Hello,

We are a small firm that builds lifting aids to order, nearly always one machine for one customer, about 40 a year. We need a hand-guided chain balancer with a magnetic tool, for people who carry steel plates and flat weldments between racks and machines.

The parts weigh 3 to 50 kg. Each has two clean, thick, flat patches 130 mm across, with centres 350 to 420 mm apart depending on the part. The rest is holes and ribs. Parts lie level or lean up to 25 degrees. One hand should guide the lift with less than 40 N. Ceilings differ, so we need at least 1.6 m of travel, at 0.5 m/s or more with 50 kg. Expect 40 lifts an hour over two shifts.

A part must not fall or sink if mains or air fails, if someone hits the emergency stop, or if one button or switch sticks. It may be released only once it is set down, and with both of the operator's hands on the controls. The grip must hold three times the heaviest part's weight.

Sites have 230 V single phase, with 630 W for this machine, and air at 6 bar. It hangs from a jib or trolley by four M10 screws on a 120 x 92 mm rectangle centred on the load. Without a part it may weigh 50 kg. The halls are dry, 5 to 40 °C, with some oil mist. The chain must meet EN 818-7.

This is a mid-priced product: cost matters, but less than a machine that works every day. We have saws, lathes, mills and welding. Nearby are foundries, sheet-metal and plastics shops, grinders, coaters, and dealers in drives and pneumatics.

Regards

---

**Seventy-eight kilograms, not fifty**

The hoist lifts its own tool as well as the part. I allow 28 kg for the control head and tool. With 50 kg of part and some hanging chain, that makes 780 N. The other cases are a snagged tool, all the part's weight on one gripping point, and a part that leans.

An air cylinder could lift this: 780 N at 6 bar and 80% efficiency needs about 1,600 mm², a 46 mm bore. But its pressure must rise 2.8 times between the empty tool and a 50 kg part, and every part weight in between needs its own setting. I choose an electric servo hoist with a weighing cell above the tool. Air only switches the magnets.

The chain is 6 x 18 mm to EN 818-7. A five-pocket wheel moves ten links a turn, 180 mm. A 3,000 rpm motor through a 15:1 worm reducer therefore gives 0.6 m/s. The wheel needs 780 N x 28.6 mm = 22 Nm. The motor's continuous 2.4 Nm gives 2.4 x 15 x 0.8 = 29 Nm.

A worm this efficient can be driven backwards, so a 3 Nm spring-applied brake sits on the worm shaft. It holds 3 x 15 / 0.0286 = 1,570 N without help from friction. A slip clutch between motor and worm limits a snag to 1,260 N. The brake is on the load's side of that clutch, so slipping cannot lower a braked load.

Two milled aluminium cheeks carry the wheel between sealed bearings. Acetal guides and a hardened entry plate turn the links square to the pockets. The slack falls into an HDPE bin with 1.3 litres below its neck. Rotational moulding suits 40 bins a year and asks for an even wall and rounded edges.

**Finding a hand among 780 newtons**

Up and down buttons would work, but they make fine placing slow. A grip that senses force is better. One cell could weigh the load and feel the hand, but 10 N of hand force is only 1.3% of 780 N, and a bouncing part would look like a command. So the grip slides on ball bushings along the load shaft and hangs from its own 100 N cell. Two springs of 35 N/mm together centre it. Stops at 1.5 mm each way limit the spring force to 53 N and take the rest of a hard pull.

The load column is anchor, weighing cell and shaft, tightened shoulder to shoulder. Its smallest section is a 9.4 mm thread undercut, 69 mm², where 1,260 N adds at most 18 MPa to the stress from tightening. Below it, two 6002 bearings let the tool swivel 180 degrees each way to a stop, because a hose and cables run outside the joint. A ball end on a cross bolt rolls 18 degrees each way, so an off-centre part tips the tool and does not bend the cell.

**Making the tool hang at the rack's angle**

The tool must meet leaning parts. I could lock the tilt hinge, but with the combined weight about 0.39 m below it, 71 kg at 25 degrees asks for 71 x 9.81 x 0.39 x sin 25° = 115 Nm. Instead the hinge stays free, to 34 degrees each way, and the C-shaped frame slides 182 mm under it. With the pivot over the magnets, the faces hang level. Further out, they lean.

The slide is a size 15 ball rail on a 40 x 40 x 4 mm steel arm. A knob presses an 18 mm brake pad on an unpainted steel strip. 1.3 Nm gives about 1,100 N, and at a friction of 0.45 that holds 495 N. At the hinge's end the frame pulls with 71 x 9.81 x sin 34° = 390 N. The operator sets the slide with no part on the magnets and a hand on the handle.

With a hanging part the leg's worst moment is about 170 Nm at the arm, or some 30 MPa. A snag can double that: 1,260 N x 0.27 m = 340 Nm, some 60 MPa against a yield of 235 MPa. If one magnet carries the whole part, the tool rolls about 16 degrees, and 71 x 9.81 x 0.22 x sin 16° = 42 Nm sideways adds 7 MPa. The frame is sawn S235 tube, MIG welded and powder coated. That needs only simple fixtures, and caps and vents where tube ends are closed.

**A grip that needs nothing to keep holding**

Electromagnets drop the part when the current fails, unless a battery backs them. I use permanent magnets that air moves. Each of the two is a 90 mm cylinder with four neodymium discs on a steel piston. When the piston is down, the discs stand over four steel poles in a stainless plate, and magnetism keeps them there. Air lifts them 26 mm to switch off. I estimate 1.8 kN to pull the discs off the poles; 6 bar on 6,360 mm² gives 3.8 kN.

Each magnet is 120 mm across, rocks about 6 degrees to lie flat, and clamps anywhere from 330 to 435 mm from its partner. Cylinders, pistons and plates are turned and milled from solid. At 80 sets a year castings would save little, since their bores, seats and faces would need the same machining.

A bistable valve stays where it was when power goes. Its release coil is fed through both guarded buttons in series, then through one board switch that closes only when the weighing cell finds the part set down. If it stuck closed, the buttons could drop a hanging part. So a second switch must follow in series, with an amplifier and a comparator of its own on the cell. It is not in the model yet. The stop button cuts the drive, drops the brake and cuts both coils. Proximity switches must see both pistons down before the hoist will lift a part.

**Lines, assembly and service**

A coiled cable of 6 m runs round the chain inside an oppositely wound air hose of 5.5 m, so that their turns cannot nest. The tool's hose and cables run outside the grip in one wrap, clipped to the carriage and leg, with plugs under a vacuum-formed cover.

The frame is welded and coated first. Magnets, tool, load column and hoist are then built separately. The chain is reeved before the hoist's case is raised. The circuit board slides out on a drawer after two screws, and the tool comes off at the coupling's two lock screws once its hose and cables are unplugged and unclipped.

**Against the brief**

- Travel is 1.8 m: met. The grip is 0.62 to 0.87 m above level magnet faces, so the operator reaches overhead near the top. With a part lifted 1.6 m from the floor, the grip's lower end is at 2.2 m, beyond many people's reach. The buyer must be asked how high the racks are.
- Speed: the motor's torque allows 0.6 m/s with 50 kg, but the supply does not, so the drive must be limited to 0.5 m/s when lifting; the model still has 0.6 m/s. Whether the supply carries that is to be tested.
- Power is to be tested. At 0.6 m/s the motor shaft alone would take 780 x 0.6 / 0.8 = 585 W, and leave 45 W for every loss in motor and drive. The limit of 0.5 m/s takes 488 W and leaves 142 W. The shaft will need 9.81 x 0.5 / 0.8 = 6 W more for each kilogram that the stronger magnets add.
- Duty: the motor is within its continuous torque. The reducer's heating is to be tested. The frame's welds are loaded some 640 times a day, and their fatigue life has to be worked out.
- Hand force under 40 N is to be tested when the drive is tuned.
- Patches: met for width, and for one spacing at a time. Another spacing means resetting the magnets' screws and fitting hoses cut to suit, so it is a workshop job and not a change between lifts. For parts of mixed spacing the need is therefore missed. Hoses and sensor leads long enough for every spacing, and hand levers on the screws, must make it such a change; where the slack goes when the magnets stand close has to be worked out.
- Lean: I estimate that the empty tool can be set to hang at 25 degrees, to be tested. With 50 kg it settles several degrees flatter. At set-down the target is therefore missed unless a hand on the handle makes up the rest. A guarded latch that springs into a row of holes must replace the clamp, so that the slide can be set for the part's weight while the part still rests; the slide's longer travel has to be worked out.
- Holding: I estimate 1.4 kN per magnet on clean, thick plate, 5.7 times 490 N in a straight pull, still to be tested. With all the weight on one magnet it is 2.9 times. Against sliding at 25 degrees with a friction of 0.15, the reserve is only 2,800 / (207 / 0.15 + 444) = 1.5. The factor of three is missed in both of these cases. Each magnet must therefore hold 3 x (207 / 0.15 + 444) / 2 = 2,740 N; its size on the 130 mm patch, weight and air force have to be worked out.
- Mains, air, emergency stop and a single stuck button: met for a level part by the brake, the magnets and the series circuit. For a leaning part, mains failure and emergency stop are missed: the brake stops 0.6 m/s in 21 mm, which multiplies the part's pull by 1 + 0.6² / (2 x 0.021 x 9.81) = 1.9. At 25 degrees the reserve of 1.5 falls to 0.8, and the part can slide off. The stronger magnets would leave 3 / 1.9 = 1.6. A single stuck switch and release only after set-down: missed until the second board switch is added. Both hands: missed, because the two buttons stand 37 mm apart on one panel and one hand can press both. One must move to the tool's handle, with its wires in the tool's line. Its housing there, the room in the line and a plug that still lets the tool come off have to be worked out.
- Supply air at 6 bar: met, with 3.8 kN against an estimated 1.8 kN. The M10 pattern: met, with four threads at 120 x 92 mm round the loaded strand. The chain standard: met by a bought EN 818-7 chain for 900 kg.
- Mass is estimated at 42 to 47 kg as modelled, and is to be weighed. The stronger magnets and the longer slide must fit in the 3 to 8 kg that are left.
- Hall conditions: to be tested. The hoist's and the swivel's bearings are sealed, but the grip's ball bushings are not. Oil on the brake strip would weaken the clamp and let a leaning part swing, so the latch is needed here too.
- Cost: not costed; parts and working hours have to be priced.

Two more weak spots remain. Until the latch replaces it, the clamp's thrust also pries at the rail: 1,100 N x 26 mm over half its 15 mm foot puts 3.8 kN on one or two M4 screws, so their tightening matters. And a released magnet still pulls about 10 N, so a 3 kg part may stir as the tool leaves. The stronger magnets may pull harder, so their stroke has to be worked out to leave such a part lying.

The model that follows has none of these changes yet. All of them hold up its release.

design.py (build123d, millimetres) builds the pieces and their assembly, and ends with product, the parts list, where each made piece names the folder of its shop programs. Its other words: bodies: what moves as one, the first standing still; joins: how the copies of a body hold; joints: a tree, each at 0 in the pose drawn; stops: copies that meet at the end of a range; couples: gears, screws, belts and cables; followers: pushed along until they touch; springs: their two ends; cables: drawn only; order: each copy with the way it comes from, and how far; show: about six seconds of the product at work; stands: false if it is held, hung or bolted down; mounted: what a wall, door or bench holds; pushed: stays until it is moved on; carries: the load of its use; yearly: how many are made in a year; spec: the ratings, loads, sizes and flows of such a product; drives: what moves each axis; tools: tool points with their payload; unit: two parts of one bought reducer or screw; harnesses: wires and cables with their ends, holds and runs, cut to length. Part 1 of 5:

FILE: design.py
"""Chain balancer with a sensing grip and a twin-magnet tool: servo hoist, control head, button box, swivel, trim carriage, C-frame and magnets."""
from functools import cache
from math import acos, asin, atan2, cos, degrees, hypot, pi, radians, sin, tan
from typing import NamedTuple

from build123d import *


UP, DOWN, EAST, WEST, NORTH, SOUTH = (0, 0, 1), (0, 0, -1), (1, 0, 0), (-1, 0, 0), (0, 1, 0), (0, -1, 0)
BOTH = (-1, 1)
ON_BASE = (Align.CENTER, Align.CENTER, Align.MIN)
COARSE = {3: 0.5, 4: 0.7, 5: 0.8, 6: 1, 8: 1.25, 10: 1.5, 12: 1.75, 14: 2}
CLEAR = {3: 3.4, 4: 4.5, 5: 5.5, 6: 6.6, 8: 9, 12: 12.2, 16: 16.3, 20: 20.5, 22: 22.3}  # 22.3: the IEC 60947-5-1 panel hole
G18, G14 = (9.73, 0.907), (13.16, 1.337)  # ISO 228 pipe threads G1/8 and G1/4: major diameter, pitch
SINK = 2.24  # ISO 10642 head, in screw diameters


class Drilling(NamedTuple):
    """A hole from its mouth along a direction. With a pitch it is tapped to its depth, and drilled three pitches further if it is blind."""
    at: tuple
    along: tuple
    d: float
    depth: float
    pitch: float = 0
    blind: bool = False
    sink: float = 0
    reamed: bool = False


class Spring(NamedTuple):
    """A compression spring with closed ends."""
    wire: float
    d: float
    coils: float
    free: float
    fitted: float


def tapped(at, along, d, depth, blind=False, pitch=None):
    return Drilling(at, along, d, depth, pitch or COARSE[d], blind)


def relief(d, pitch, shoulder, way):
    """A thread's undercut beside its shoulder: root diameter, from, to."""
    return (d - 1.5 * pitch, *sorted((shoulder, shoulder + way * 3)))


def corners(x, y):
    return [(i * x, j * y) for i in BOTH for j in BOTH]


def polar(r, angle, z=0):
    return (r * cos(radians(angle)), r * sin(radians(angle)), z)


# ---- Pose and travel
HEAD_YAW, TOOL_YAW, TOOL_TILT = -30, -25, 25
LIFT_UP, LIFT_DOWN, GRIP_TRAVEL, STROKE, CLAMP_TURN = 880, 920, 1.5, 26, 360
ROLL, PIN_SWING, RING_SWING = 18, 135, 45  # each way: the coupling's hinge; the swivel's stop pin, then the ring that it takes along

# ---- Heights on the chain line, over the lowest edge of the tool
WHEEL_Z = 2420
CAP_TOP, UPPER_TOP, HOOD_TOP, FLOOR_Z = 1089, 1063, 1001, 938
FLANGE_Z, FLANGE_H, GUARD_TOP, SWIVEL_Z, PLUG_Z, SLEEVE_TOP, SLEEVE_Z, ADAPTER_Z, FORK_TOP, PIVOT_Z = 907, 28, 664, 618, 613, 609, 567, 550, 525, 464

# ---- Hoist chain, EN 818-7 6 x 18
LINK_WIRE, LINK_PITCH, LINK_WIDTH, LINKS, TAIL_LINKS = 6, 18, 20.2, 17, 3
LINK_SLOT, LINK_WAY = 7.5, 21.5  # the room that a link passes through
CHAIN_STOP, CHAIN_STOP_GAP, CHAIN_STOP_SLOT, CHAIN_STOP_BRIDGE, STOP_LINK, CHAIN_BUFFER = (48, 20, 15), 0.25, 8, 5, 9, (20, 60, 10)
CHAIN_STOP_HOLES = [Drilling((-17, 0, -CHAIN_STOP[2]), UP, CLEAR[5], CHAIN_STOP[2], sink=5 * SINK), tapped((17, 0, 0), DOWN, 5, CHAIN_STOP[2])]

# ---- Hoist, about the middle of its chain wheel
POCKETS, POCKET_FLOOR, POCKET_L, TOOTH_RELIEF, TOOTH_RELIEF_D = 5, 23.7, 31, 12.7, 21
WHEEL_R = POCKETS * LINK_PITCH / pi
WHEEL_D, WHEEL_W, WHEEL_BORE, WHEEL_GROOVE_D, WHEEL_GROOVE_W = 64, 28, 22, 36, 8
KEY, KEY_SEAT, KEYWAY = 6, 3.5, 2.8  # DIN 6885
CHEEK_W, CHEEK_HALF, CHEEK_TOP, CHEEK_T, GUIDE_T, GUIDE_BORE, GUIDE_SLOT_D, GUIDE_WAY, GUIDE_WAY_X, TIE_BOLTS = 120, 56, 60, 18, 32, 68, 81, 10, 28, corners(50, 46)
STRIPPER_W, STRIPPER_H, STRIPPER_T, STRIPPER_PINS = 31, 42, 6, [(s * 7.5, -46) for s in BOTH]
WHEEL_BEARING = (20, 42, 12, 27)  # 6004: bore, outside, width, inner ring
HUB_BORE, SHAFT_END, REDUCER_Y, WORM_Y, WORM_Z, MOTOR_X, WORM_RATIO = 18, 116, GUIDE_T / 2 + CHEEK_T, 86, -40, 70, 15
MOTOR_BOLTS, MOTOR_PILOT = [polar(45, a)[:2] for a in range(45, 360, 90)], (70, 3)  # 80 mm servo flange, PCD 90
BRAKE_X, BRAKE_D, BRAKE_L, BRAKE_GRIP, BRAKE_PILOT, BRAKE_BOLTS = -48, 75, 36, 32, (28, 2), [polar(33, a)[:2] for a in range(0, 360, 120)]
WORM_TAIL, WORM_TAIL_L, WORM_KEY, CLUTCH_D, CLUTCH_L = 11, 18, 4, 44, 30
LIMIT_SIZE, LIMIT_EAR_T, LIMIT_STUB, LIMIT_STUB_END, LIMIT_FLAT, LIMIT_FLAT_L = (60, 76, 44), 5, 10, -50, 4, 16
SHAFT_KEYS = [(0, 22, WHEEL_BORE), (WORM_Y, 40, HUB_BORE)]  # middle, length, seat
WHEEL_OUTSIDE = [(WHEEL_D, -WHEEL_W / 2, 1), (WHEEL_D, WHEEL_W / 2, 1)]
WHEEL_INSIDE = [(WHEEL_BORE, -WHEEL_W / 2, 0.6), (WHEEL_BORE, WHEEL_W / 2, 0.6)]
WHEEL_SHAFT_STEP = -GUIDE_T / 2 - WHEEL_BEARING[2] - 1
WHEEL_SHAFT_OUTSIDE = [(LIMIT_STUB - 0.03, LIMIT_STUB_END, 0.5), (LIMIT_STUB - 0.03, WHEEL_SHAFT_STEP),
                       (20.01, WHEEL_SHAFT_STEP, 1), (20.01, -GUIDE_T / 2), (WHEEL_BORE - 0.03, -GUIDE_T / 2, 0.3), (WHEEL_BORE - 0.03, WHEEL_W / 2), (26, WHEEL_W / 2), (26, GUIDE_T / 2),
                       (20.01, GUIDE_T / 2), (20.01, REDUCER_Y - 4, 0.5), (HUB_BORE - 0.03, REDUCER_Y - 4), (HUB_BORE - 0.03, SHAFT_END, 1)]
CHEEK_BORE, CHEEK_SEAT, REDUCER_PILOT = 36, WHEEL_BEARING[2] + 0.2, 3  # the seats leave the shaft 0.4 of end float
GUIDE_SPACER_D, GUIDE_SPIGOT, GUIDE_SPIGOT_L = 13, 11, 4
GUIDE_SPACER_OUTSIDE = [(GUIDE_SPIGOT - 0.03, -GUIDE_SPIGOT_L, 0.4), (GUIDE_SPIGOT - 0.03, 0), (GUIDE_SPACER_D - 0.2, 0), (GUIDE_SPACER_D - 0.2, GUIDE_T),
                        (GUIDE_SPIGOT - 0.03, GUIDE_T), (GUIDE_SPIGOT - 0.03, GUIDE_T + GUIDE_SPIGOT_L, 0.4)]
GUIDE_SPACER_INSIDE = [(8.4, -GUIDE_SPIGOT_L), (8.4, GUIDE_T + GUIDE_SPIGOT_L)]
CHEEK_SPIGOT_SEATS = [Drilling((x, y, CHEEK_T), DOWN, GUIDE_SPIGOT, GUIDE_SPIGOT_L + 0.5) for x, y in TIE_BOLTS]
CHEEK_TOP_HOLES = [tapped((s * 28, CHEEK_TOP, CHEEK_T / 2), SOUTH, 8, 20, True) for s in BOTH]
CHEEK_FOOT_HOLES = [tapped((s * 28, -CHEEK_HALF, CHEEK_T / 2), NORTH, 6, 14, True) for s in BOTH]
CHEEK_LIMIT_HOLES = [tapped((s * 37, 0, 0), UP, 5, 11, True) for s in BOTH]
STRIPPER_HOLES = [Drilling((x, y, GUIDE_T / 2), DOWN, 5.3, GUIDE_T / 2) for x, y in STRIPPER_PINS]
ENTRY_L, ENTRY_T, ENTRY_MOUTH = 100, 8, 26
ENTRY_HOLES = [Drilling((h.at[0], s * (GUIDE_T + CHEEK_T) / 2, 0), UP, CLEAR[6], ENTRY_T, sink=6 * SINK) for s in BOTH for h in CHEEK_FOOT_HOLES]
DECK_X, DECK_Y, DECK_L, DECK_W, DECK_T = 65, 25, 370, 230, 12
CASE_T, CASE_R, CASE_FLOOR, CASE_TAB, CASE_TAB_W, SHIELD_T, SHIELD_BULGE = 1.5, 24, -180, 25, 120, 3, 22
DRIVE_X, DRIVE_Y, DRIVE_SIZE = 165, -20, (140, 60, 100)
DRIVE_BOLTS = corners(60, 20)
CARRIER_HOLES = [tapped((x - WHEEL_R, y, DECK_T), DOWN, 10, DECK_T) for x, y in corners(60, 46)]  # centred on the loaded strand; nothing stands proud between them
CRUSH_D, LOCK_WASHER_T, VENT, VENT_PITCH, VENT_ROWS, CASE_STUD_AT = 12, 0.6, (50, 4), 12, (60, 190), (205, 95)
MAINS_AT, AIR_IN_AT, AIR_AT, COIL_SOCKET_AT = (200, 80), (-103, 80), (-92, 0), (-WHEEL_R, 56)
FAIRLEAD_D, FAIRLEAD_H, FAIRLEAD_THROAT, PIPE_D, PIPE_WALL, PIPE_SEAT = 70, 20, 24, 32, 2.5, 12
FAIRLEAD_OUTSIDE = [(FAIRLEAD_D, 0, 1), (FAIRLEAD_D, FAIRLEAD_H, 0.5)]
FAIRLEAD_INSIDE = [(FAIRLEAD_THROAT, 0, -6), (FAIRLEAD_THROAT, PIPE_SEAT, 1.5), (PIPE_D - 0.1, PIPE_SEAT), (PIPE_D - 0.1, FAIRLEAD_H, 0.5)]
FAIRLEAD_HOLES = [Drilling(polar(26, a), UP, CLEAR[5], FAIRLEAD_H, sink=5 * SINK) for a in range(60, 360, 120)]
PIPE_L = FAIRLEAD_H - PIPE_SEAT - CASE_FLOOR - CHEEK_HALF - ENTRY_T - 0.5
DECK_SIDE_HOLES = [tapped((DECK_X + x, DECK_Y + s * DECK_W / 2, DECK_T / 2), (0, -s, 0), 5, 10, True) for s in BOTH for x in (-160, 0, 160)]
DECK_END_HOLES = [tapped((DECK_X + s * DECK_L / 2, DECK_Y + y, DECK_T / 2), (-s, 0, 0), 5, 10, True) for s in BOTH for y in (-85, 85)]
EARTH_HOLES = [tapped((x, y, 0), UP, 4, DECK_T) for x, y in ((155, 65), (155, 45), (205, 118))]
TAB_NUTS, TAB_NUT_Z, CLINCH_HOLE, CHAIN_HOLE = (-40, 40), 15, 6.4, PIPE_D + 0.5
BIN_X, BIN_L, BIN_W, BIN_H, BIN_R, BIN_EDGE, BIN_COVE, BIN_WALL, TAIL_X = 96, 96, 100, 160, 12, 6, 3, 3, 114
BIN_MOUTH, BIN_NECK_H, BIN_FLANGE, BIN_PLAY = (32, 80, 72), -CASE_FLOOR - CHEEK_HALF - ENTRY_T - 5, (BIN_X, 116, 144), 1.5  # mouth and flange: middle, length and width
BIN_BOLTS, BIN_FLANGE_H, BIN_SPIGOT, BIN_SPACER_D = [(BIN_X + x, y) for x, y in corners(36, 59)], 18, 3, 8
BIN_HOLES = [Drilling((x, y, 0), DOWN, BIN_SPACER_D + 0.2, BIN_FLANGE_H) for x, y in BIN_BOLTS]
DECK_CHEEK_HOLES = [Drilling((h.at[0], s * (GUIDE_T + CHEEK_T) / 2, DECK_T), DOWN, CLEAR[8], DECK_T, sink=8 * SINK) for s in BOTH for h in CHEEK_TOP_HOLES]
DECK_DRIVE_HOLES = [Drilling((DRIVE_X + x, DRIVE_Y + y, DECK_T), DOWN, CLEAR[5], DECK_T, sink=5 * SINK) for x, y in DRIVE_BOLTS]
CASE_HOLES = [(-WHEEL_R, 0, CHAIN_HOLE), (*AIR_AT, CLEAR[16]), (*COIL_SOCKET_AT, CLEAR[16]), (*CASE_STUD_AT, 4), *[(x, y, CLINCH_HOLE) for x, y in BIN_BOLTS],
              *[(h.at[0] - WHEEL_R, h.at[1], h.d) for h in FAIRLEAD_HOLES]]

# ---- Control head
ANCHOR_D, ANCHOR_Z, ANCHOR_H, ANCHOR_PIN, ANCHOR_SLOT, ANCHOR_SLOT_Z, ANCHOR_FLATS, CHAIN_BOLT_D = 22, CAP_TOP - 6, 32, 24, 6.8, 14, 20, 6
CAP_D, CAP_NECK, CAP_NECK_H, CAP_H, CAP_ROUND, CAP_PILOT, CAP_PILOT_H = 76, 64, 8, CAP_TOP - UPPER_TOP, 9, 42, 3
CELL_D, CELL_H, CELL_THREAD = 32, 54, 16
CELL_Z = UPPER_TOP - CAP_PILOT_H - CELL_H  # the anchor draws the cell up against the cap
ANCHOR_SHANK = ANCHOR_Z - CELL_Z - CELL_H + CELL_THREAD
ANCHOR_OUTSIDE = [(12, -ANCHOR_SHANK, 1.2), (12, 0), (ANCHOR_D - 0.1, 0, 0.5), (ANCHOR_D - 0.1, ANCHOR_H, 3)]
ANCHOR_RELIEF = relief(12, COARSE[12], 0, -1)
ANCHOR_HOLES = [Drilling((-ANCHOR_FLATS / 2, 0, ANCHOR_PIN), EAST, CHAIN_BOLT_D, ANCHOR_FLATS, reamed=True)]
CAP_OUTSIDE = [(CAP_PILOT - 0.1, -CAP_PILOT_H, 0.5), (CAP_PILOT - 0.1, 0), (CAP_NECK, 0), (CAP_NECK, CAP_NECK_H), (CAP_D, CAP_NECK_H, 0.5), (CAP_D, CAP_H, -CAP_ROUND)]
CAP_SEAT = ANCHOR_Z - UPPER_TOP
CAP_INSIDE = [(13, -CAP_PILOT_H, 0.5), (13, CAP_SEAT), (ANCHOR_D, CAP_SEAT), (ANCHOR_D, CAP_H, 0.5)]
CAP_HOLES = [tapped(polar(26.5, a), UP, 5, 12, True) for a in range(45, 360, 90)]
UPPER_W, UPPER_H, UPPER_R, UPPER_BORE, UPPER_ROOF = 84, UPPER_TOP - HOOD_TOP, 12, 72, 10
PILLARS = corners(28, 35)
POST, POST_H, POST_EYE, LINK_Y, ROD_END_W, ROD_END_L, GRIP_CELL_L, CELL_STUD = 10, 30, 23, 25.5, 7, 21, 24, 7
POST_AT = ((POST + ROD_END_W) / 2, LINK_Y)
POST_HOLES = [tapped((0, 0, 0), UP, 4, 11.5, True), tapped((-POST / 2, 0, POST_EYE), EAST, 4, POST)]
GRIP_CELL_Z = UPPER_TOP - UPPER_ROOF - POST_EYE - ROD_END_L - GRIP_CELL_L
BRACKET_SCREW_X, BRACKET_SCREW_Z = 16, (1010, 1051)
UPPER_PILLAR_HOLES = [tapped((x, y, 0), UP, 4, 9, True) for x, y in PILLARS]
UPPER_ROOF_HOLES = [*[Drilling((*h.at[:2], UPPER_H), DOWN, CLEAR[5], UPPER_ROOF) for h in CAP_HOLES], Drilling((*POST_AT, UPPER_H), DOWN, CLEAR[4], UPPER_ROOF, sink=9.2)]
UPPER_BRACKET_HOLES = [tapped((BRACKET_SCREW_X, -UPPER_W / 2, z - HOOD_TOP), NORTH, 6, 14, True) for z in BRACKET_SCREW_Z]
UPPER_AIR_HOLES = [tapped((x, UPPER_W / 2, UPPER_H - 5), SOUTH, 4, 8, True) for x in (-6, 22)]
HOOD_BACK, HOOD_FRONT, HOOD_W, HOOD_H, HOOD_BROW, PANEL_X, SKIN = -76, 62, 104, HOOD_TOP - FLOOR_Z, 18, 36, 1.5
TRAY_W, TRAY_H, TRAY_R, STOP_Z, SOCKET_AT = HOOD_W - 2 * SKIN - 0.6, HOOD_H - SKIN - 0.4, 2, 36, (-60, -30)
TRAY_EDGE, DRAWER_EDGE, TRAY_TABS, TRAY_TAB_W, TRAY_TAB_H, TAB_PLAY = -19, -19.6, (-27, 27), 12, HOOD_H - 0.3, 0.4
TAB_SLOTS = [(x, y, w + 2 * TAB_PLAY, TRAY_TAB_W + 2 * TAB_PLAY) for x, w in ((PANEL_X - SKIN / 2, SKIN), (HOOD_BACK, 2 * SKIN)) for y in TRAY_TABS]
DUCT_X, DUCT_Z, DUCT_D, DUCT_HOLE = -4, 981, 16, 20
HAND_SENSOR_AT, TRAY_SHAFT_HOLE, TRAY_SENSOR_HOLE, STANDOFF_HOLE, STANDOFF_H = (0, -21.5), 29, 10, 4.2, 8
KEY_PIN_X, KEY_PIN_D, ROLLER, ROLLER_Z = 24, 6, (4, 13, 5), 11  # 624: bore, outside, width
ROLLER_Y, ROLLER_SPACER = (KEY_PIN_D + ROLLER[1] + 0.3) / 2, PANEL_X - SKIN - KEY_PIN_X - ROLLER[2] / 2
BOARD_X, BOARD_L, BOARD_W, BOARD_TONGUE, BOARD_T, BOARD_HOLES = -53, 38, 94, (20, 54), 1.6, corners(12, 42)
HOOD_HOLES = [(0, 0, UPPER_BORE), (*SOCKET_AT, CLEAR[16]), *[(x, y, CLEAR[4]) for x, y in PILLARS]]
TRAY_HOLES = [(0, 0, TRAY_SHAFT_HOLE), (*HAND_SENSOR_AT, TRAY_SENSOR_HOLE), (0, LINK_Y, 13), (KEY_PIN_X, 0, KEY_PIN_D + 2), *[(x, y, CLEAR[4]) for x, y in PILLARS[2:]]]
PANEL_HOLES = [(0, STOP_Z, CLEAR[22]), *[(s * ROLLER_Y, ROLLER_Z, ROLLER[0]) for s in BOTH]]
DRAWER_HOLES = [*[(BOARD_X + x, y, STANDOFF_HOLE) for x, y in BOARD_HOLES], *[(x, y, CLEAR[4]) for x, y in PILLARS[:2]]]
AIR_X, AIR_Z, AIR_W, AIR_H, AIR_PORT, AIR_BRACKET_T = 37, 1062, 25, 36, 26, 5
AIR_Y = UPPER_W / 2 + AIR_BRACKET_T + AIR_W / 2
AIR_PORTS = [tapped((AIR_W / 2, 0, AIR_PORT), WEST, G18[0], 8, True, G18[1]), tapped((-AIR_W / 2, 0, AIR_PORT), EAST, G14[0], 10.5, True, G14[1])]
AIR_FIXINGS = [tapped((x, -AIR_W / 2, 8), NORTH, 4, 8, True) for x in (-6, 6)]
CORD_D, CORD_COIL_R, HOSE_D, HOSE_COIL_R, COIL_Z, OPEN_TURNS, OPEN_PITCH = 7, 43, 10, 55, 1126, 1.25, 116
CORD_TURNS, HOSE_TURNS, BLEND_TURNS, COIL_TOP = 19.5, 13.5, 0.1, 2165  # the close-wound turns over the open ones, which give the lift its travel
HOSE_BORE = {6: 4, 8: 5.5, 10: 6.5}

# ---- Grip
FLANGE_D, GRIP_D, TUBE_D, TUBE_WALL, SHAFT_D, GUARD_D, GUARD_H = 70, 34, 28, 4, 16, 52, 13.5
BUSH_D, BUSH_L, GUARD_SPIGOT, BALL_BUSH_L = 24, 24, 12, 30  # KH 1630 ball bushings, each behind a spigot
TUBE_L = FLANGE_Z + FLANGE_H - GUARD_TOP
LOWER_SEAT, UPPER_SEAT = GUARD_SPIGOT + BALL_BUSH_L + 0.5, TUBE_L - BUSH_L - BALL_BUSH_L - 0.5
SWIVEL_D, SWIVEL_H, STOP_PIN_Z, STOP_PIN_D = 46, 40, 655, 5
GUARD_ROOF = GUARD_TOP - SWIVEL_Z - SWIVEL_H - GRIP_TRAVEL
BUSH_RIM = FLOOR_Z - FLANGE_Z - FLANGE_H - GRIP_TRAVEL
TUBE_OUTSIDE = [(TUBE_D, 0), (TUBE_D, TUBE_L)]
TUBE_INSIDE = [(BUSH_D, 0, 0.6), (BUSH_D, LOWER_SEAT), (TUBE_D - 2 * TUBE_WALL, LOWER_SEAT), (TUBE_D - 2 * TUBE_WALL, UPPER_SEAT), (BUSH_D, UPPER_SEAT), (BUSH_D, TUBE_L, 0.6)]
BUSH_OUTSIDE = [(BUSH_D + 0.08, -BUSH_L, 0.6), (BUSH_D + 0.08, 0), (TUBE_D - 1, 0), (TUBE_D - 1, BUSH_RIM)]
BUSH_INSIDE = [(SHAFT_D + 1, -BUSH_L, 0.4), (SHAFT_D + 1, BUSH_RIM, 0.4)]
GUARD_OUTSIDE = [(GUARD_D, -GUARD_H, -1.5), (GUARD_D, 0, -1.5), (BUSH_D + 0.08, 0), (BUSH_D + 0.08, GUARD_SPIGOT, 0.6)]
GUARD_INSIDE = [(SWIVEL_D + 1, -GUARD_H, 0.4), (SWIVEL_D + 1, -GUARD_ROOF), (SHAFT_D + 1, -GUARD_ROOF, 0.4), (SHAFT_D + 1, GUARD_SPIGOT, 0.4)]
GUARD_PIN = Drilling((BUSH_D / 2 + 1, 0, GUARD_SPIGOT / 2), WEST, 3, 5)
GUARD_ACCESS = Drilling((0, GUARD_D / 2, STOP_PIN_Z - GUARD_TOP), SOUTH, CLEAR[STOP_PIN_D], 4)  # the swivel's stop pin is pressed in through it
REFLECTOR_SEAT = Drilling(polar(HAND_SENSOR_AT[1], 90 + HEAD_YAW - TOOL_YAW), DOWN, 6, 1.5)  # under the hand sensor
TUBE_PIN = Drilling((TUBE_D / 2, 0, GUARD_SPIGOT / 2), WEST, GUARD_PIN.d, TUBE_WALL)
FLANGE_OUTSIDE = [(FLANGE_D, 0, 1), (FLANGE_D, FLANGE_H, 1)]
FLANGE_INSIDE = [(TUBE_D + 0.1, 0, 0.5), (TUBE_D + 0.1, FLANGE_H, 0.5)]
# The flange's screws seat on their heads. Their tips only stand in the tube's holes and the bush's groove, so that tightening them presses on neither
FLANGE_SCREW_ANGLES, BUSH_GROOVE = (-21, 159), (21, -FLANGE_H / 2 - 2.2, -FLANGE_H / 2 + 2.2)
FLANGE_SCREW_HOLES = [tapped(polar(FLANGE_D / 2, a, FLANGE_H / 2), polar(-1, a), 4, (FLANGE_D - TUBE_D) / 2 + 1) for a in FLANGE_SCREW_ANGLES]
FLANGE_SCREW_SEATS = [Drilling(h.at, h.along, 7.5, 8) for h in FLANGE_SCREW_HOLES]
TUBE_SCREW_HOLES = [Drilling(polar(TUBE_D / 2, a + HEAD_YAW - TOOL_YAW, TUBE_L - FLANGE_H / 2), polar(-1, a + HEAD_YAW - TOOL_YAW), 4.2, TUBE_WALL) for a in FLANGE_SCREW_ANGLES]
GRIP_SPRING, SPRING_WEB, SPRING_WEB_Z = Spring(1.4, 9.6, 4, 16.5, 13.5), 3, 20  # one on each side of a web in the flange: 35 N/mm together
SPRING_POCKETS = [Drilling((0, LINK_Y, 0), UP, 11, SPRING_WEB_Z), Drilling((0, LINK_Y, FLANGE_H), DOWN, 11, FLANGE_H - SPRING_WEB_Z - SPRING_WEB)]
SENSOR_RECESS, KEY_PIN_SEAT = Drilling((*HAND_SENSOR_AT, 0), UP, 9, 12), Drilling((KEY_PIN_X, 0, FLANGE_H), DOWN, KEY_PIN_D, FLANGE_H, reamed=True)
FLANGE_HOLES = [Drilling((0, LINK_Y, 0), UP, 7, FLANGE_H), tapped((*HAND_SENSOR_AT, 0), UP, 8, FLANGE_H, pitch=1), KEY_PIN_SEAT]
ROD_AF, ROD_Z, SPRING_SPAN = 10, FLANGE_Z + SPRING_WEB_Z + SPRING_WEB + GRIP_SPRING.fitted, 2 * GRIP_SPRING.fitted + SPRING_WEB
ROD_L = GRIP_CELL_Z - ROD_Z
ROD_HOLES = [tapped((0, 0, 0), UP, 5, 11, True), tapped((0, 0, ROD_L), DOWN, 4, CELL_STUD + 2, True)]

# ---- Swivel and tool coupling
SWIVEL_BEARING, SUPPORT_T = (15, 32, 9, 21), 1.5  # 6002, sealed
SWIVEL_THREAD, SWIVEL_SEAT, SWIVEL_MOUTH, SPIGOT_D, FINE = 36, 13, 26, 24, 1.5
SHAFT_Z, SHAFT_SEAT, SWIVEL_ROOF = SWIVEL_Z + SWIVEL_SEAT, 2 * SWIVEL_BEARING[2] + SUPPORT_T, SWIVEL_SEAT + 2 * SWIVEL_BEARING[2]
SHAFT_SHOULDER = CELL_Z - SHAFT_Z  # it seats on the weighing cell, which sets the height of both grip stops
SHAFT_L, SHAFT_TAIL, SHAFT_FLATS = SHAFT_SHOULDER + CELL_THREAD, 13, (14, SHAFT_SHOULDER - 16, SHAFT_SHOULDER - 4)
SHAFT_OUTSIDE = [(14, -SHAFT_TAIL, 1), (14, 0.5), (15.005, 1.5), (15.005, SHAFT_SEAT), (SHAFT_D, SHAFT_SEAT), (SHAFT_D, SHAFT_SHOULDER, 0.3), (12, SHAFT_SHOULDER), (12, SHAFT_L, 1.2)]
SHAFT_PIN, GRIP_STOP = Drilling((-7, 0, -9), EAST, 2.5, 14), (12, 23, 1.3)  # DIN 6799
STOP_PIN_SEAT = Drilling((0, -SHAFT_D / 2, STOP_PIN_Z - SHAFT_Z), NORTH, STOP_PIN_D, SHAFT_D, reamed=True)
STOP_GROOVE = (GRIP_STOP[0], FLOOR_Z - SHAFT_Z, FLOOR_Z - SHAFT_Z + GRIP_STOP[2] + 0.05)
SHAFT_RELIEFS = [relief(14, FINE, 0.5, -1), relief(12, COARSE[12], SHAFT_SHOULDER, 1)]
RECESS_D, RECESS_Z, STOP_RING_BORE, STOP_RING_T, DOG_BORE, STOP_LUG = 40, SWIVEL_H - 6, 33, 4, 18, 10
RETAINER_BORE, RETAINER_T, RETAINER_GAP, RETAINER_Z = 36, 0.8, 7, RECESS_Z + STOP_RING_T + 0.2
RETAINER_GROOVE = (RECESS_D + 1, RETAINER_Z, RETAINER_Z + RETAINER_T + 0.1)
SWIVEL_OUTSIDE = [(SWIVEL_D, 0, 1), (SWIVEL_D, SWIVEL_H, 0.5)]
SWIVEL_INSIDE = [(SWIVEL_THREAD, 0), (SWIVEL_THREAD, SWIVEL_SEAT + 0.5), (SWIVEL_BEARING[1], SWIVEL_SEAT + 0.5, 0.5), (SWIVEL_BEARING[1], SWIVEL_ROOF),
                 (SWIVEL_MOUTH, SWIVEL_ROOF), (SWIVEL_MOUTH, RECESS_Z), (RECESS_D, RECESS_Z), (RECESS_D, SWIVEL_H, 0.3)]
SWIVEL_ACCESS = [Drilling((s * SWIVEL_D / 2, 0, SWIVEL_SEAT + SHAFT_PIN.at[2]), (-s, 0, 0), 4, 6.5) for s in BOTH]  # for a pin spanner; the castle nut's pin is driven in and out through them
# Two screws pass through the housing into the plug, so that the thread that carries the tool cannot work loose. Their threads are spotted from the housing once the plug is tight.
PLUG_LOCK_ANGLES, PLUG_LOCK_Z = (215, 305), 626
SWIVEL_SCREWS = [Drilling(polar(SWIVEL_D / 2, a, PLUG_LOCK_Z - SWIVEL_Z), polar(-1, a), CLEAR[4], 6.5) for a in PLUG_LOCK_ANGLES]
PLUG_LOCKS = [tapped(polar(SWIVEL_THREAD / 2, a, PLUG_LOCK_Z - PLUG_Z), polar(-1, a), 4, 5) for a in PLUG_LOCK_ANGLES]
PLUG_H, PLUG_NECK, NECK_ROUND, BALL_D, BALL_FOOT, CROSS_BOLT_Z, CROSS_BOLT_D, ROLL_BUSH_L, LOCK_Z = SHAFT_Z - PLUG_Z, 16, 2, SPIGOT_D - 0.1, 9, 599, 8, 20, 579
BALL_Z = CROSS_BOLT_Z - PLUG_Z
PLUG_NOSE_D, PLUG_NOSE_Z, PLUG_THREAD_TOP = 34, PLUG_H - 1.8, PLUG_H - 2.8  # a plain nose reaches the bearing beyond the end of the housing's thread
PLUG_OUTSIDE = [(PLUG_NECK, BALL_Z), (PLUG_NECK, 0, -NECK_ROUND), (33, 0, 0.5), (33, 3.5), (SWIVEL_THREAD, 5), (SWIVEL_THREAD, PLUG_THREAD_TOP),
                (PLUG_NOSE_D, PLUG_NOSE_Z), (PLUG_NOSE_D, PLUG_H, 0.3)]
PLUG_INSIDE = [(0, 4), (27, 4), (27, PLUG_H, 0.3)]
PLUG_HOLE = Drilling((-SPIGOT_D / 2, 0, BALL_Z), EAST, CROSS_BOLT_D + 2, SPIGOT_D, reamed=True)
SLEEVE_D, SLEEVE_H, SLEEVE_FLATS, COLLAR_D, COLLAR_H, COLLAR_FLATS = 44, SLEEVE_TOP - SLEEVE_Z, 40, 68, 24, 64
SLEEVE_CROWN = 2 * (-BALL_Z / cos(radians(ROLL)) - SLEEVE_TOP + CROSS_BOLT_Z) / tan(radians(ROLL))  # outside it the top is a cone, on which the plug lands at the end of the roll
SLEEVE_OUTSIDE = [(SLEEVE_D - 0.1, 0, 0.6), (SLEEVE_D - 0.1, SLEEVE_H - (SLEEVE_D - 0.1 - SLEEVE_CROWN) / 2 * tan(radians(ROLL)), -1.5), (SLEEVE_CROWN, SLEEVE_H)]
SLEEVE_INSIDE = [(SPIGOT_D, 0, 1), (SPIGOT_D, SLEEVE_H, 1)]
SLEEVE_HOLES = [Drilling((-SLEEVE_FLATS / 2, 0, CROSS_BOLT_Z - SLEEVE_Z), EAST, CROSS_BOLT_D, SLEEVE_FLATS, reamed=True), Drilling((-SLEEVE_D / 2, 0, LOCK_Z - SLEEVE_Z), EAST, 8.4, SLEEVE_D)]
COLLAR_OUTSIDE = [(COLLAR_D, 0, 1), (COLLAR_D, COLLAR_H, 1)]
COLLAR_INSIDE = [(SLEEVE_D, 0, 0.6), (SLEEVE_D, COLLAR_H, 0.6)]
COLLAR_HOLES = [tapped((s * COLLAR_FLATS / 2, 0, LOCK_Z - SLEEVE_Z), (-s, 0, 0), 8, 11) for s in BOTH]
ADAPTER_D, ADAPTER_AF, ADAPTER_H, TOOL_THREAD = 48, 43, SLEEVE_Z - ADAPTER_Z, 14
ADAPTER_OUTSIDE = [(ADAPTER_D, 0, 1.5), (ADAPTER_D, ADAPTER_H, 0.5), (SPIGOT_D - 0.06, ADAPTER_H), (SPIGOT_D - 0.06, ADAPTER_H + 20.5, 1)]
STEM_D, STEM_UP, STEM_DOWN, STEM_ROOT, STEM_SHIM, STEM_SCREWS = 18, 21, 28, 11, 0.5, (FORK_TOP - 21, ADAPTER_Z + 4.5)
STEM_H = ADAPTER_Z - FORK_TOP - STEM_SHIM  # the fitter picks the shim that sets the fork square to the cross bolt when the stem is tight
ADAPTER_THREAD = tapped((0, 0, 0), UP, TOOL_THREAD, STEM_UP + 2, True)
ADAPTER_HOLES = [Drilling((-SPIGOT_D / 2, 0, LOCK_Z - ADAPTER_Z), EAST, 8.4, SPIGOT_D), tapped((0, ADAPTER_AF / 2, STEM_SCREWS[1] - ADAPTER_Z), SOUTH, 5, (ADAPTER_AF - STEM_ROOT) / 2)]
STEM_OUTSIDE = [(TOOL_THREAD, -STEM_DOWN, 1.3), (TOOL_THREAD, 0), (STEM_D, 0, 0.3), (STEM_D, STEM_H, 0.3), (TOOL_THREAD, STEM_H), (TOOL_THREAD, STEM_H + STEM_UP, 1.3)]
STEM_RELIEF = relief(TOOL_THREAD, COARSE[TOOL_THREAD], 0, -1)
STEM_GROOVES = [(STEM_ROOT, STEM_SCREWS[0] - FORK_TOP - 3, STEM_SCREWS[0] - FORK_TOP + 3), (STEM_ROOT, STEM_H, STEM_SCREWS[1] - FORK_TOP + 3)]  # a set screw enters each, at any angle of the stem
FORK_W, FORK_H, FORK_SLOT, FORK_THROAT, PIVOT_D = 32, FORK_TOP - PIVOT_Z, 12.6, 29, 12
FORK_HOLES = [tapped((0, 0, FORK_H), DOWN, TOOL_THREAD, FORK_H - FORK_THROAT), tapped((0, -FORK_W / 2, STEM_SCREWS[0] - PIVOT_Z), NORTH, 5, (FORK_W - STEM_ROOT) / 2),
              Drilling((0, -FORK_W / 2, 0), NORTH, PIVOT_D, FORK_W, reamed=True)]
PIVOT_L = FORK_W + 0.3  # its nut bears on the shoulder, and cannot pinch the fork
PIVOT_OUTSIDE = [(8, -FORK_W - 14, 0.8), (8, -PIVOT_L), (PIVOT_D - 0.02, -PIVOT_L, 0.3), (PIVOT_D - 0.02, 0), (16, 0), (16, 6, 1)]
PIVOT_FLATS, PIVOT_RELIEF = 14, relief(8, COARSE[8], PIVOT_OUTSIDE[1][1], -1)

# ---- Tool, about the pivot: x along the arm, y along the crossbar, z up the leg
FRAME, FRAME_WALL, FRAME_R, CAP_T = 40, 4, 6, 3
ARM_X, ARM_TOP, LEG_X, LEG_BOTTOM = -84, -47, 206, -304
ARM_L, LEG_L = LEG_X - ARM_X, ARM_TOP - FRAME_WALL - CAP_T - LEG_BOTTOM
# The trim runs on a profile ball rail of size 15 with a flanged block, to ISO 12090-1.
RAIL, RAIL_L, RAIL_X, RAIL_SEAT, RAIL_PITCH, RAIL_END = 15, 260, -81, 9.7, 60, 10
RAIL_WAIST = [(7.5, 4.5), (5.5, 6.5), (5.5, 9.5), (7.5, 11.5), (7.5, 13.5), (6, RAIL)]  # half width and height, up one side
BLOCK_L, BLOCK_BODY, BLOCK_W, BLOCK_CAP_W, BLOCK_H, BLOCK_LIFT, BLOCK_T, BLOCK_PLAY, BLOCK_HOLES = 61.4, 39.4, 47, 34, 24, 4.3, 8.9, 0.05, corners(15, 19)
RAIL_HOLES = range(RAIL_END, RAIL_L, RAIL_PITCH)
RAIL_FIXINGS = [Drilling((x, 0, RAIL), DOWN, d, depth) for x in RAIL_HOLES for d, depth in ((CLEAR[4], RAIL), (7.5, RAIL - RAIL_SEAT))]
BLOCK_THREADS = [tapped((x, y, BLOCK_H), DOWN, 5, BLOCK_T) for x, y in BLOCK_HOLES]
NUT_BAR_W, NUT_BAR_T = 16, 8
NUT_BAR_HOLES = [tapped((RAIL_X - ARM_X + x, 0, 0), DOWN, 4, NUT_BAR_T) for x in RAIL_HOLES]
LUG_L, LUG_T, LUG_TOP, LUG_BASE, LUG_NEAR, LUG_FAR, LUG_BUSH = 70, 12, 15, 6, -30, 27, 14
LUG_Z, HEEL_L, HEEL_H, HEEL_R = ARM_TOP + BLOCK_H, 13, 14, 7  # the heel stiffens the base against the clamp's thrust
LUG_HOLES = [Drilling((x, y, LUG_Z + LUG_BASE), DOWN, CLEAR[5], LUG_BASE, sink=5 * SINK) for x, y in BLOCK_HOLES]
LUG_EYE = Drilling((0, -LUG_T / 2, 0), NORTH, LUG_BUSH, LUG_T, reamed=True)
CLAMP_Z, SIDE_T, SIDE_REBATE, STRIP_W, STRIP_T, STRIP_X, STRIP_L = -73, 12, 2, 20, 6, -81, 248  # the rebate sets the side plate on the lug's sole
SIDE_OUTLINE = [(-LUG_L / 2, -85), (LUG_L / 2, -85), (LUG_L / 2, -52), (8, -52), (-10, LUG_Z + LUG_BASE), (HEEL_L - LUG_L / 2, LUG_Z + HEEL_H), (-LUG_L / 2, LUG_Z + HEEL_H)]
SIDE_Y = LUG_NEAR + SIDE_REBATE
# The thrust rolls the block with 40 Nm, a third of its static rating. The pad's pocket takes the pull, so that the screw is not bent
PAD_D, PAD_T, PAD_FLOAT, PAD_Y = 18, 6, 0.5, -FRAME / 2 - STRIP_T
PAD_POCKET = Drilling((0, CLAMP_Z, 0), UP, PAD_D + 0.2, PAD_T + PAD_FLOAT + SIDE_Y - PAD_Y)
CLAMP_THREAD = tapped((0, CLAMP_Z, PAD_POCKET.depth), UP, 6, SIDE_T - PAD_POCKET.depth)
CLAMP_KNOB_D, CLAMP_KNOB_H, CLAMP_HUB_D, CLAMP_HUB_H, CLAMP_STUD = 24, 28, 14, 14, 12
SIDE_CLIP_HOLE, SIDE_CLIP_TURN = tapped((-23, -28, SIDE_T), DOWN, 4, SIDE_T), 32
STRIP_SCREWS = (-71, 157)
STRIP_FIXINGS = [Drilling((x - STRIP_X, 0, STRIP_T), DOWN, CLEAR[4], STRIP_T, sink=4 * SINK) for x in STRIP_SCREWS]
ARM_RAIL_HOLES = [Drilling((h.at[0], 0, FRAME / 2), DOWN, CLEAR[4], FRAME_WALL) for h in NUT_BAR_HOLES]
ARM_STRIP_HOLES = [tapped((x - ARM_X, -FRAME / 2, CLAMP_Z - ARM_TOP + FRAME / 2), NORTH, 4, FRAME_WALL) for x in STRIP_SCREWS]
END_T, END_H, END_TIP, BUFFER_Z, BUFFER_D, BUFFER_H = 10, 92, 28, -7, 20, 15
END_THREAD = tapped((0, BUFFER_Z - ARM_TOP + FRAME, END_T), DOWN, 6, END_T)
STOP_X, STOP_SIZE, STOP_PAD = 182, (10, 25, 12), (24, 10, 3)  # the pad meets the ball block
HANDLE_D, HANDLE_WALL, HANDLE_SPAN, HANDLE_OUT, HANDLE_R, HANDLE_Z = 20, 2, 188, 60, 42, -182
STRAP_W, STRAP_T, STRAP_L, STRAP_Z, STRAP_SCREWS = 30, 5, 248, -180, (-117, 117)
COVER_W, COVER_H, COVER_D, COVER_Z, COVER_R, COVER_EDGE, COVER_WALL, COVER_DRAFT = 200, 175, 48, -178, (28, 10), 5, 2, 3
NOTCH_Y, NOTCH_W, NOTCH_D = 78, 22, 43
BACK_T, BACK_GAP, BACK_SCREWS, COVER_PILLARS, COVER_PILLAR_H = 2, 3, (-70, 60), corners(45, 66), 45
VALVE_Y, VALVE_Z, VALVE_SIZE, VALVE_SCREWS, VALVE_INLET, VALVE_PLUG, VALVE_OUTLETS = -5, -205, (160, 36, 22), (-52, 42), -36, 38, [(5, 9), (5, -9)]
LEAD_WAY, LEAD_PLUG = (36, 36), (63, -6, 26.5)  # on the back plate: the cables' grommet; the plugs of the piston sensors, which lie on the valve's solenoids
CLIP_PILLARS, CLIP_PILLAR_H, CLIP_SPLAY = [(-s * 57, -76) for s in BOTH], 25, 22  # each carries the clip of a magnet's line
BACK_HOLES = [*[(0, z, CLEAR[4]) for z in BACK_SCREWS], *[(x, y, CLEAR[4]) for x, y in COVER_PILLARS + CLIP_PILLARS], (*LEAD_WAY, DUCT_HOLE),
              *[(-VALVE_Y - y, VALVE_Z - COVER_Z, d) for y, d in ((VALVE_INLET, 17), *[(y, CLEAR[4]) for y in VALVE_SCREWS])]]
COVER_HOLES = [Drilling((x, y, COVER_D), DOWN, 5, COVER_WALL) for x, y in COVER_PILLARS]
CLIP_Z = -98
LEG_STRAP_HOLES = [Drilling((FRAME / 2, 0, STRAP_Z + z - LEG_BOTTOM), WEST, CLEAR[6], FRAME_WALL) for z in STRAP_SCREWS]
LEG_BACK_HOLES = [tapped((-FRAME / 2, 0, COVER_Z + z - LEG_BOTTOM), EAST, 4, FRAME_WALL) for z in BACK_SCREWS]
LEG_CLIP_HOLE = tapped((10, -FRAME / 2, CLIP_Z - LEG_BOTTOM), NORTH, 4, FRAME_WALL)
BAR, BAR_WALL, BAR_R, BAR_L, BAR_X, MAGNET_Y = 32, 3, 4, 506, 135, 208  # the magnets can be set 330 to 435 apart, between the rating plate and the stop screws
BAR_Z = LEG_BOTTOM + BAR / 2
SADDLE, SADDLE_T, SADDLE_L, SADDLE_BOLTS = 40, 4, 120, (-42, 42)
FOOT_X, FOOT_W = BAR_X + BAR / 2 + SADDLE_T, 30
FOOT_VENT = Drilling((0, -FOOT_W / 2, 25), NORTH, 4, BAR_WALL)
BAR_SLEEVE_HOLES = [Drilling((s * BAR / 2, y, 0), (-s, 0, 0), CLEAR[CRUSH_D], BAR_WALL, sink=16) for s in BOTH for y in SADDLE_BOLTS]  # chamfered for welds that are dressed flush
BAR_STOP_HOLES = [Drilling((0, s * (BAR_L / 2 - 9), BAR / 2), DOWN, CLEAR[6], BAR_WALL) for s in BOTH]
SADDLE_HOLES = [Drilling((SADDLE_T + BAR / 2, 0, y), NORTH, CLEAR[8], SADDLE_T) for y in SADDLE_BOLTS]
TAG_SIZE, TAG_Y = (20, 52, 0.5), -96

# ---- Magnet mounts, about the rocker's axis: z along the crossbar toward its middle, y up
ROCKER_W, ROCKER_L, ROCKER_TOP, ROCKER_LEG, ROCKER_R, WINDOW_W, WINDOW_TOP, BOSS_SPAN, BOSS_H, BOSS_R = 55, 40, 24, 28, 6, 46, 18.5, 70, 26, 4
ROCKER_THREAD = tapped((-BOSS_SPAN / 2, 0, 0), EAST, 12, BOSS_SPAN)  # through both bosses in line
MOUNT_D, MOUNT_GAP, MOUNT_COLLAR, MOUNT_FLAT, MOUNT_SQUARE, MOUNT_CORNER = 68, 2.5, 18, 20, BAR + 0.8, 3
NOSE_W, NOSE_H, NOSE_R, NOSE_TIP = WINDOW_W - 1, 26, 2, -12  # the crossbar's way leaves two cheeks of it
MOUNT_FACE = ROCKER_L / 2 + MOUNT_GAP
MOUNT_BACK = MOUNT_FACE + MOUNT_COLLAR
MOUNT_OUTSIDE = [(MOUNT_D, MOUNT_FACE, 1), (MOUNT_D, MOUNT_BACK, 1)]
MOUNT_CLAMP_HOLES = [tapped(polar(MOUNT_D / 2, a, MOUNT_FACE + MOUNT_COLLAR / 2), polar(-1, a), 8, (MOUNT_D - MOUNT_SQUARE) / 2) for a in (0, 90, 180)]
TRUNNION_D, TRUNNION_JOURNAL, TRUNNION_THREAD, TRUNNION_HEAD, TRUNNION_KEY = 10, 6, (BOSS_SPAN - WINDOW_W) / 2, (17, 3), (5, 3)
TRUNNION_SOCKET = TRUNNION_KEY[0] + 0.14  # across flats, for an ISO 2936 key: the widest of ISO 4762, so that the key clears the milled corners
TRUNNION_OUTSIDE = [(TRUNNION_D - 0.03, -TRUNNION_THREAD - TRUNNION_JOURNAL, 0.5), (TRUNNION_D - 0.03, 0.5 - TRUNNION_THREAD), (ROCKER_THREAD.d, 1.5 - TRUNNION_THREAD), (ROCKER_THREAD.d, 0),
                    (TRUNNION_HEAD[0], 0), (*TRUNNION_HEAD, 0.6)]
TRUNNION_RELIEF = relief(ROCKER_THREAD.d, ROCKER_THREAD.pitch, 0, -1)
NOSE_EYE = Drilling((-NOSE_W / 2, 0, 0), EAST, TRUNNION_D + 2, NOSE_W, reamed=True)  # for both bushes
SHOE_SIZE, SHOE_T, SHOE_TONGUE, SHOE_DROP = (WINDOW_W - 0.1, 70), 15, (36, 108), 24
MAGNET_PCD, MAGNET_STEP = 60, 60  # six holes let each magnet be turned with its ports toward the valve; the shoe takes four
SHOE_SCREWS = corners(*polar(MAGNET_PCD / 2, MAGNET_STEP)[:2])

SHOE_HOLES, SHOE_SEATS = ([Drilling((x, y, SHOE_T), DOWN, d, depth) for x, y in SHOE_SCREWS] for d, depth in ((CLEAR[6], SHOE_T), (11, 7)))
TONGUE_HOLES = [Drilling((0, s * 46, SHOE_T), DOWN, 5, SHOE_T) for s in BOTH]  # the rocker hangs by them while it is coated

# ---- Magnets, from the working face up
MAGNET_D, MAGNET_H, RIM_H = 120, 95, 15
BORE_D, PILOT_H, POLE_D, POLE_HEAD, POLE_STEP, DISC_H, DISC_SEAT, PISTON_H, PISTON_BOSS = 90, 3, 30, 32, 10, 15, 3, 18, 3
POLE_TURN, DISC_NORTH = 30, (DOWN, UP, DOWN, UP)  # where each disc's north face looks: the flux closes through the part, from each pole to its neighbours
POLES = [polar(24.5, a)[:2] for a in range(POLE_TURN, 360, 90)]
FACE_H, BODY_H = RIM_H + PILOT_H, MAGNET_H - RIM_H
AIR_GAP = 0.4  # between discs and poles
CAGE_H = DISC_H - DISC_SEAT + AIR_GAP
PISTON_Z = FACE_H + STROKE + CAGE_H
BORE_H = PISTON_Z + PISTON_H + PISTON_BOSS - RIM_H
BODY_OUTSIDE = [(MAGNET_D, 0, 0.5), (MAGNET_D, BODY_H, -2)]
# The lower port and the sensor's hole open into a counterbore: the piston's seal goes in past their edges unsqueezed, and a cone leads it into the bore
BORE_MOUTH_D, BORE_MOUTH_H, BORE_LEAD_IN = 92, 14, 20
BODY_INSIDE = [(BORE_MOUTH_D, 0, 0.5), (BORE_MOUTH_D, BORE_MOUTH_H), (BORE_D, BORE_MOUTH_H + (BORE_MOUTH_D - BORE_D) / 2 / tan(radians(BORE_LEAD_IN))), (BORE_D, BORE_H), (0, BORE_H)]
BODY_FACE_HOLES = [tapped(polar(54, a), UP, 5, 10, True) for a in range(49, 360, 60)]  # 19 degrees from the lower port and from the sensor
BODY_TOP_HOLES = [tapped(polar(MAGNET_PCD / 2, a, BODY_H), DOWN, 6, 10, True) for a in range(0, 360, MAGNET_STEP)]
PORT_PLACES = [(52, BORE_H - 2), (68, 9)]  # angle and height: above the piston, below it
BODY_PORTS = [tapped(polar(MAGNET_D / 2, a, z), polar(-1, a), G18[0], 7, True, G18[1]) for a, z in PORT_PLACES]
BODY_PASSAGES = [Drilling(h.at, h.along, 3, (MAGNET_D - BORE_D) / 2 + 1) for h in BODY_PORTS]
# An inductive switch looks through the wall, below the seal's travel. It finds the disc cage's rim, 0.9 away, only in the last 2 mm of the down stroke; the discs' field plays no part
PISTON_SENSOR_L, PISTON_SENSOR_TAIL, SENSOR_SETBACK, SENSOR_SEAL, SENSOR_Z = 14, 7, 0.2, (8.7, 13, 1), 9
SENSOR_PORT = tapped((0, MAGNET_D / 2, SENSOR_Z), SOUTH, 8, (MAGNET_D - BORE_D) / 2 + 1, pitch=1)
SENSOR_SEAT = Drilling(SENSOR_PORT.at, SOUTH, 14.5, (MAGNET_D - BORE_D) / 2 - SENSOR_SETBACK - PISTON_SENSOR_L + SENSOR_SEAL[2])
FACE_OUTSIDE = [(MAGNET_D, 0, 1.5), (MAGNET_D, RIM_H, 0.5), (BORE_MOUTH_D - 0.1, RIM_H), (BORE_MOUTH_D - 0.1, FACE_H, 0.5)]
FACE_SEAL, FACE_GROOVE = (95, 2), (97, 2.8, 1.5)  # O-ring; groove's middle diameter, width and depth
FACE_SCREW_SEAT = 7
FACE_HOLES = [Drilling(h.at, UP, d, depth) for d, depth in ((CLEAR[5], RIM_H), (9, FACE_SCREW_SEAT)) for h in BODY_FACE_HOLES]
POLE_OUTSIDE = [(POLE_D - 0.08, 0, 0.5), (POLE_D - 0.08, POLE_STEP), (POLE_HEAD - 0.2, POLE_STEP), (POLE_HEAD - 0.2, FACE_H, 0.3)]
PISTON_OUTSIDE = [(BORE_D - 0.4, 0, 0.6), (BORE_D - 0.4, PISTON_H, 1), (74, PISTON_H), (74, PISTON_H + PISTON_BOSS, 0.5)]
GUIDE_PIN_SEAT, GUIDE_PIN_WAY = Drilling(polar(30, POLE_TURN + 45, FACE_H), DOWN, 6.05, 9), Drilling(polar(30, POLE_TURN + 45), UP, 6.5, 19)  # keeps the discs over the poles
DISC_SEATS = [Drilling((x, y, 0), UP, POLE_D + 0.2, DISC_SEAT) for x, y in POLES]
CAGE_D, CAGE_WAIST, CAGE_RIM_Z = BORE_D - 1.4, 82, SENSOR_Z - PILOT_H - 0.5
CAGE_OUTSIDE = [(70, 0), (70, 1), (CAGE_WAIST, 1, 0.3), (CAGE_WAIST, CAGE_RIM_Z), (CAGE_D, CAGE_RIM_Z, 0.2), (CAGE_D, CAGE_H, 0.5)]
CAGE_POCKETS = [Drilling((x, y, 0), UP, POLE_D + 0.4, CAGE_H) for x, y in POLES]
CAGE_HOLES = [Drilling((0, 0, 0), UP, CLEAR[6], CAGE_H, sink=6 * SINK + 1), Drilling(GUIDE_PIN_WAY.at, UP, GUIDE_PIN_WAY.d, CAGE_H)]
CAGE_THREAD = tapped((0, 0, 0), UP, 6, 10, True)
PISTON_SEAL, BAND_BORE, BAND_W, BAND_Z = (85, 3), 87, 8, 1.7  # O-ring and guide band
SEAL_GROOVE, BAND_GROOVE = (PISTON_SEAL[0], 11.8, 15.8), (BAND_BORE, BAND_Z - 0.1, BAND_Z + BAND_W + 0.1)  # root diameter, from, to

# ---- Button box, in the head's frame
BOX_L, BOX_W, BOX_H, BOX_WALL, BOX_R, BOX_X, BOX_Y, BOX_Z = 108, 50, 150, 3, 7, -29, -81, 859
GASKET_T, LID_GAP, LIMITER_D, LID_T, LUG_PLATE_T, LUG_PLATE_H, LID_SCREWS = 3, 2.5, 7, 3, 4, 12, corners(13, 66)
BOX_LUG_HOLES = [tapped((x, 0, LUG_PLATE_T), DOWN, 4, LUG_PLATE_T) for x, _ in LID_SCREWS[::2]]
BUTTON_Z, KNOB_Z, GLAND_X, FEED_X, BREATHER_X = (40, -2, -39), (30, -23), -8, -66, -64
BRACKET_Y, BRACKET_T, BRACKET_X, BRACKET_Z, STALK_W, STALK_D, STALK_WALL, STALK_R = -54, 6, (-22, 24), (966, 1060), 25, 20, 2, 3
STALK_Y, STALK_Z = BRACKET_Y - BRACKET_T - STALK_D / 2, BOX_Z + BOX_H / 2
STALK_L = BRACKET_Z[1] - STALK_Z - STALK_WALL
STALK_HOLE = Drilling((0, STALK_D / 2, DUCT_Z - STALK_Z), SOUTH, DUCT_D, STALK_WALL)
BOX_HOLES = [Drilling((DUCT_X - BOX_X, STALK_Y - BOX_Y - 1, BOX_H / 2), DOWN, DUCT_D, BOX_WALL), Drilling((GLAND_X - BOX_X, 0, -BOX_H / 2), UP, CLEAR[20], BOX_WALL),
             Drilling((FEED_X - BOX_X, BOX_W / 2, KNOB_Z[0]), SOUTH, 11, BOX_WALL), Drilling((BREATHER_X - BOX_X, 0, -BOX_H / 2), UP, CLEAR[20], BOX_WALL)]
SPACER_OUTSIDE = [(14, 0, 0.3), (14, -BRACKET_Y - UPPER_W / 2, 0.3)]
SPACER_INSIDE = [(CLEAR[6], z) for _, z, _ in SPACER_OUTSIDE]

# ---- Bought units, where other pieces meet them
SOCKET_TAIL, BUTTON_TAIL, LINE_SEAT = 17, 22, 12
SOCKET_H, PLUG_TOP, BULKHEAD, NIPPLE_H, CHECK_H, ELBOW_H, ELBOW_ARM, WASHER_T = 13, 36, (22, 14), 18, 12, 11, 18, 1.6
HAND_SENSOR_L, REGULATOR, GLAND_H, BUNDLE_D, CLIP_LOOP, VALVE_SOCKET = 36, (30, 35), 16, 13.6, (14, 9), 5
GLAND_HEX, GLAND_BEND, GLAND_ANGLE, GLAND_TURN = 4, 24, 45, -30
SPOUT = Pos(GLAND_BEND, 0, GLAND_HEX) * Rot(0, GLAND_ANGLE, 0) * Pos(-GLAND_BEND, 0, 0)  # the gland's nut, past its bend
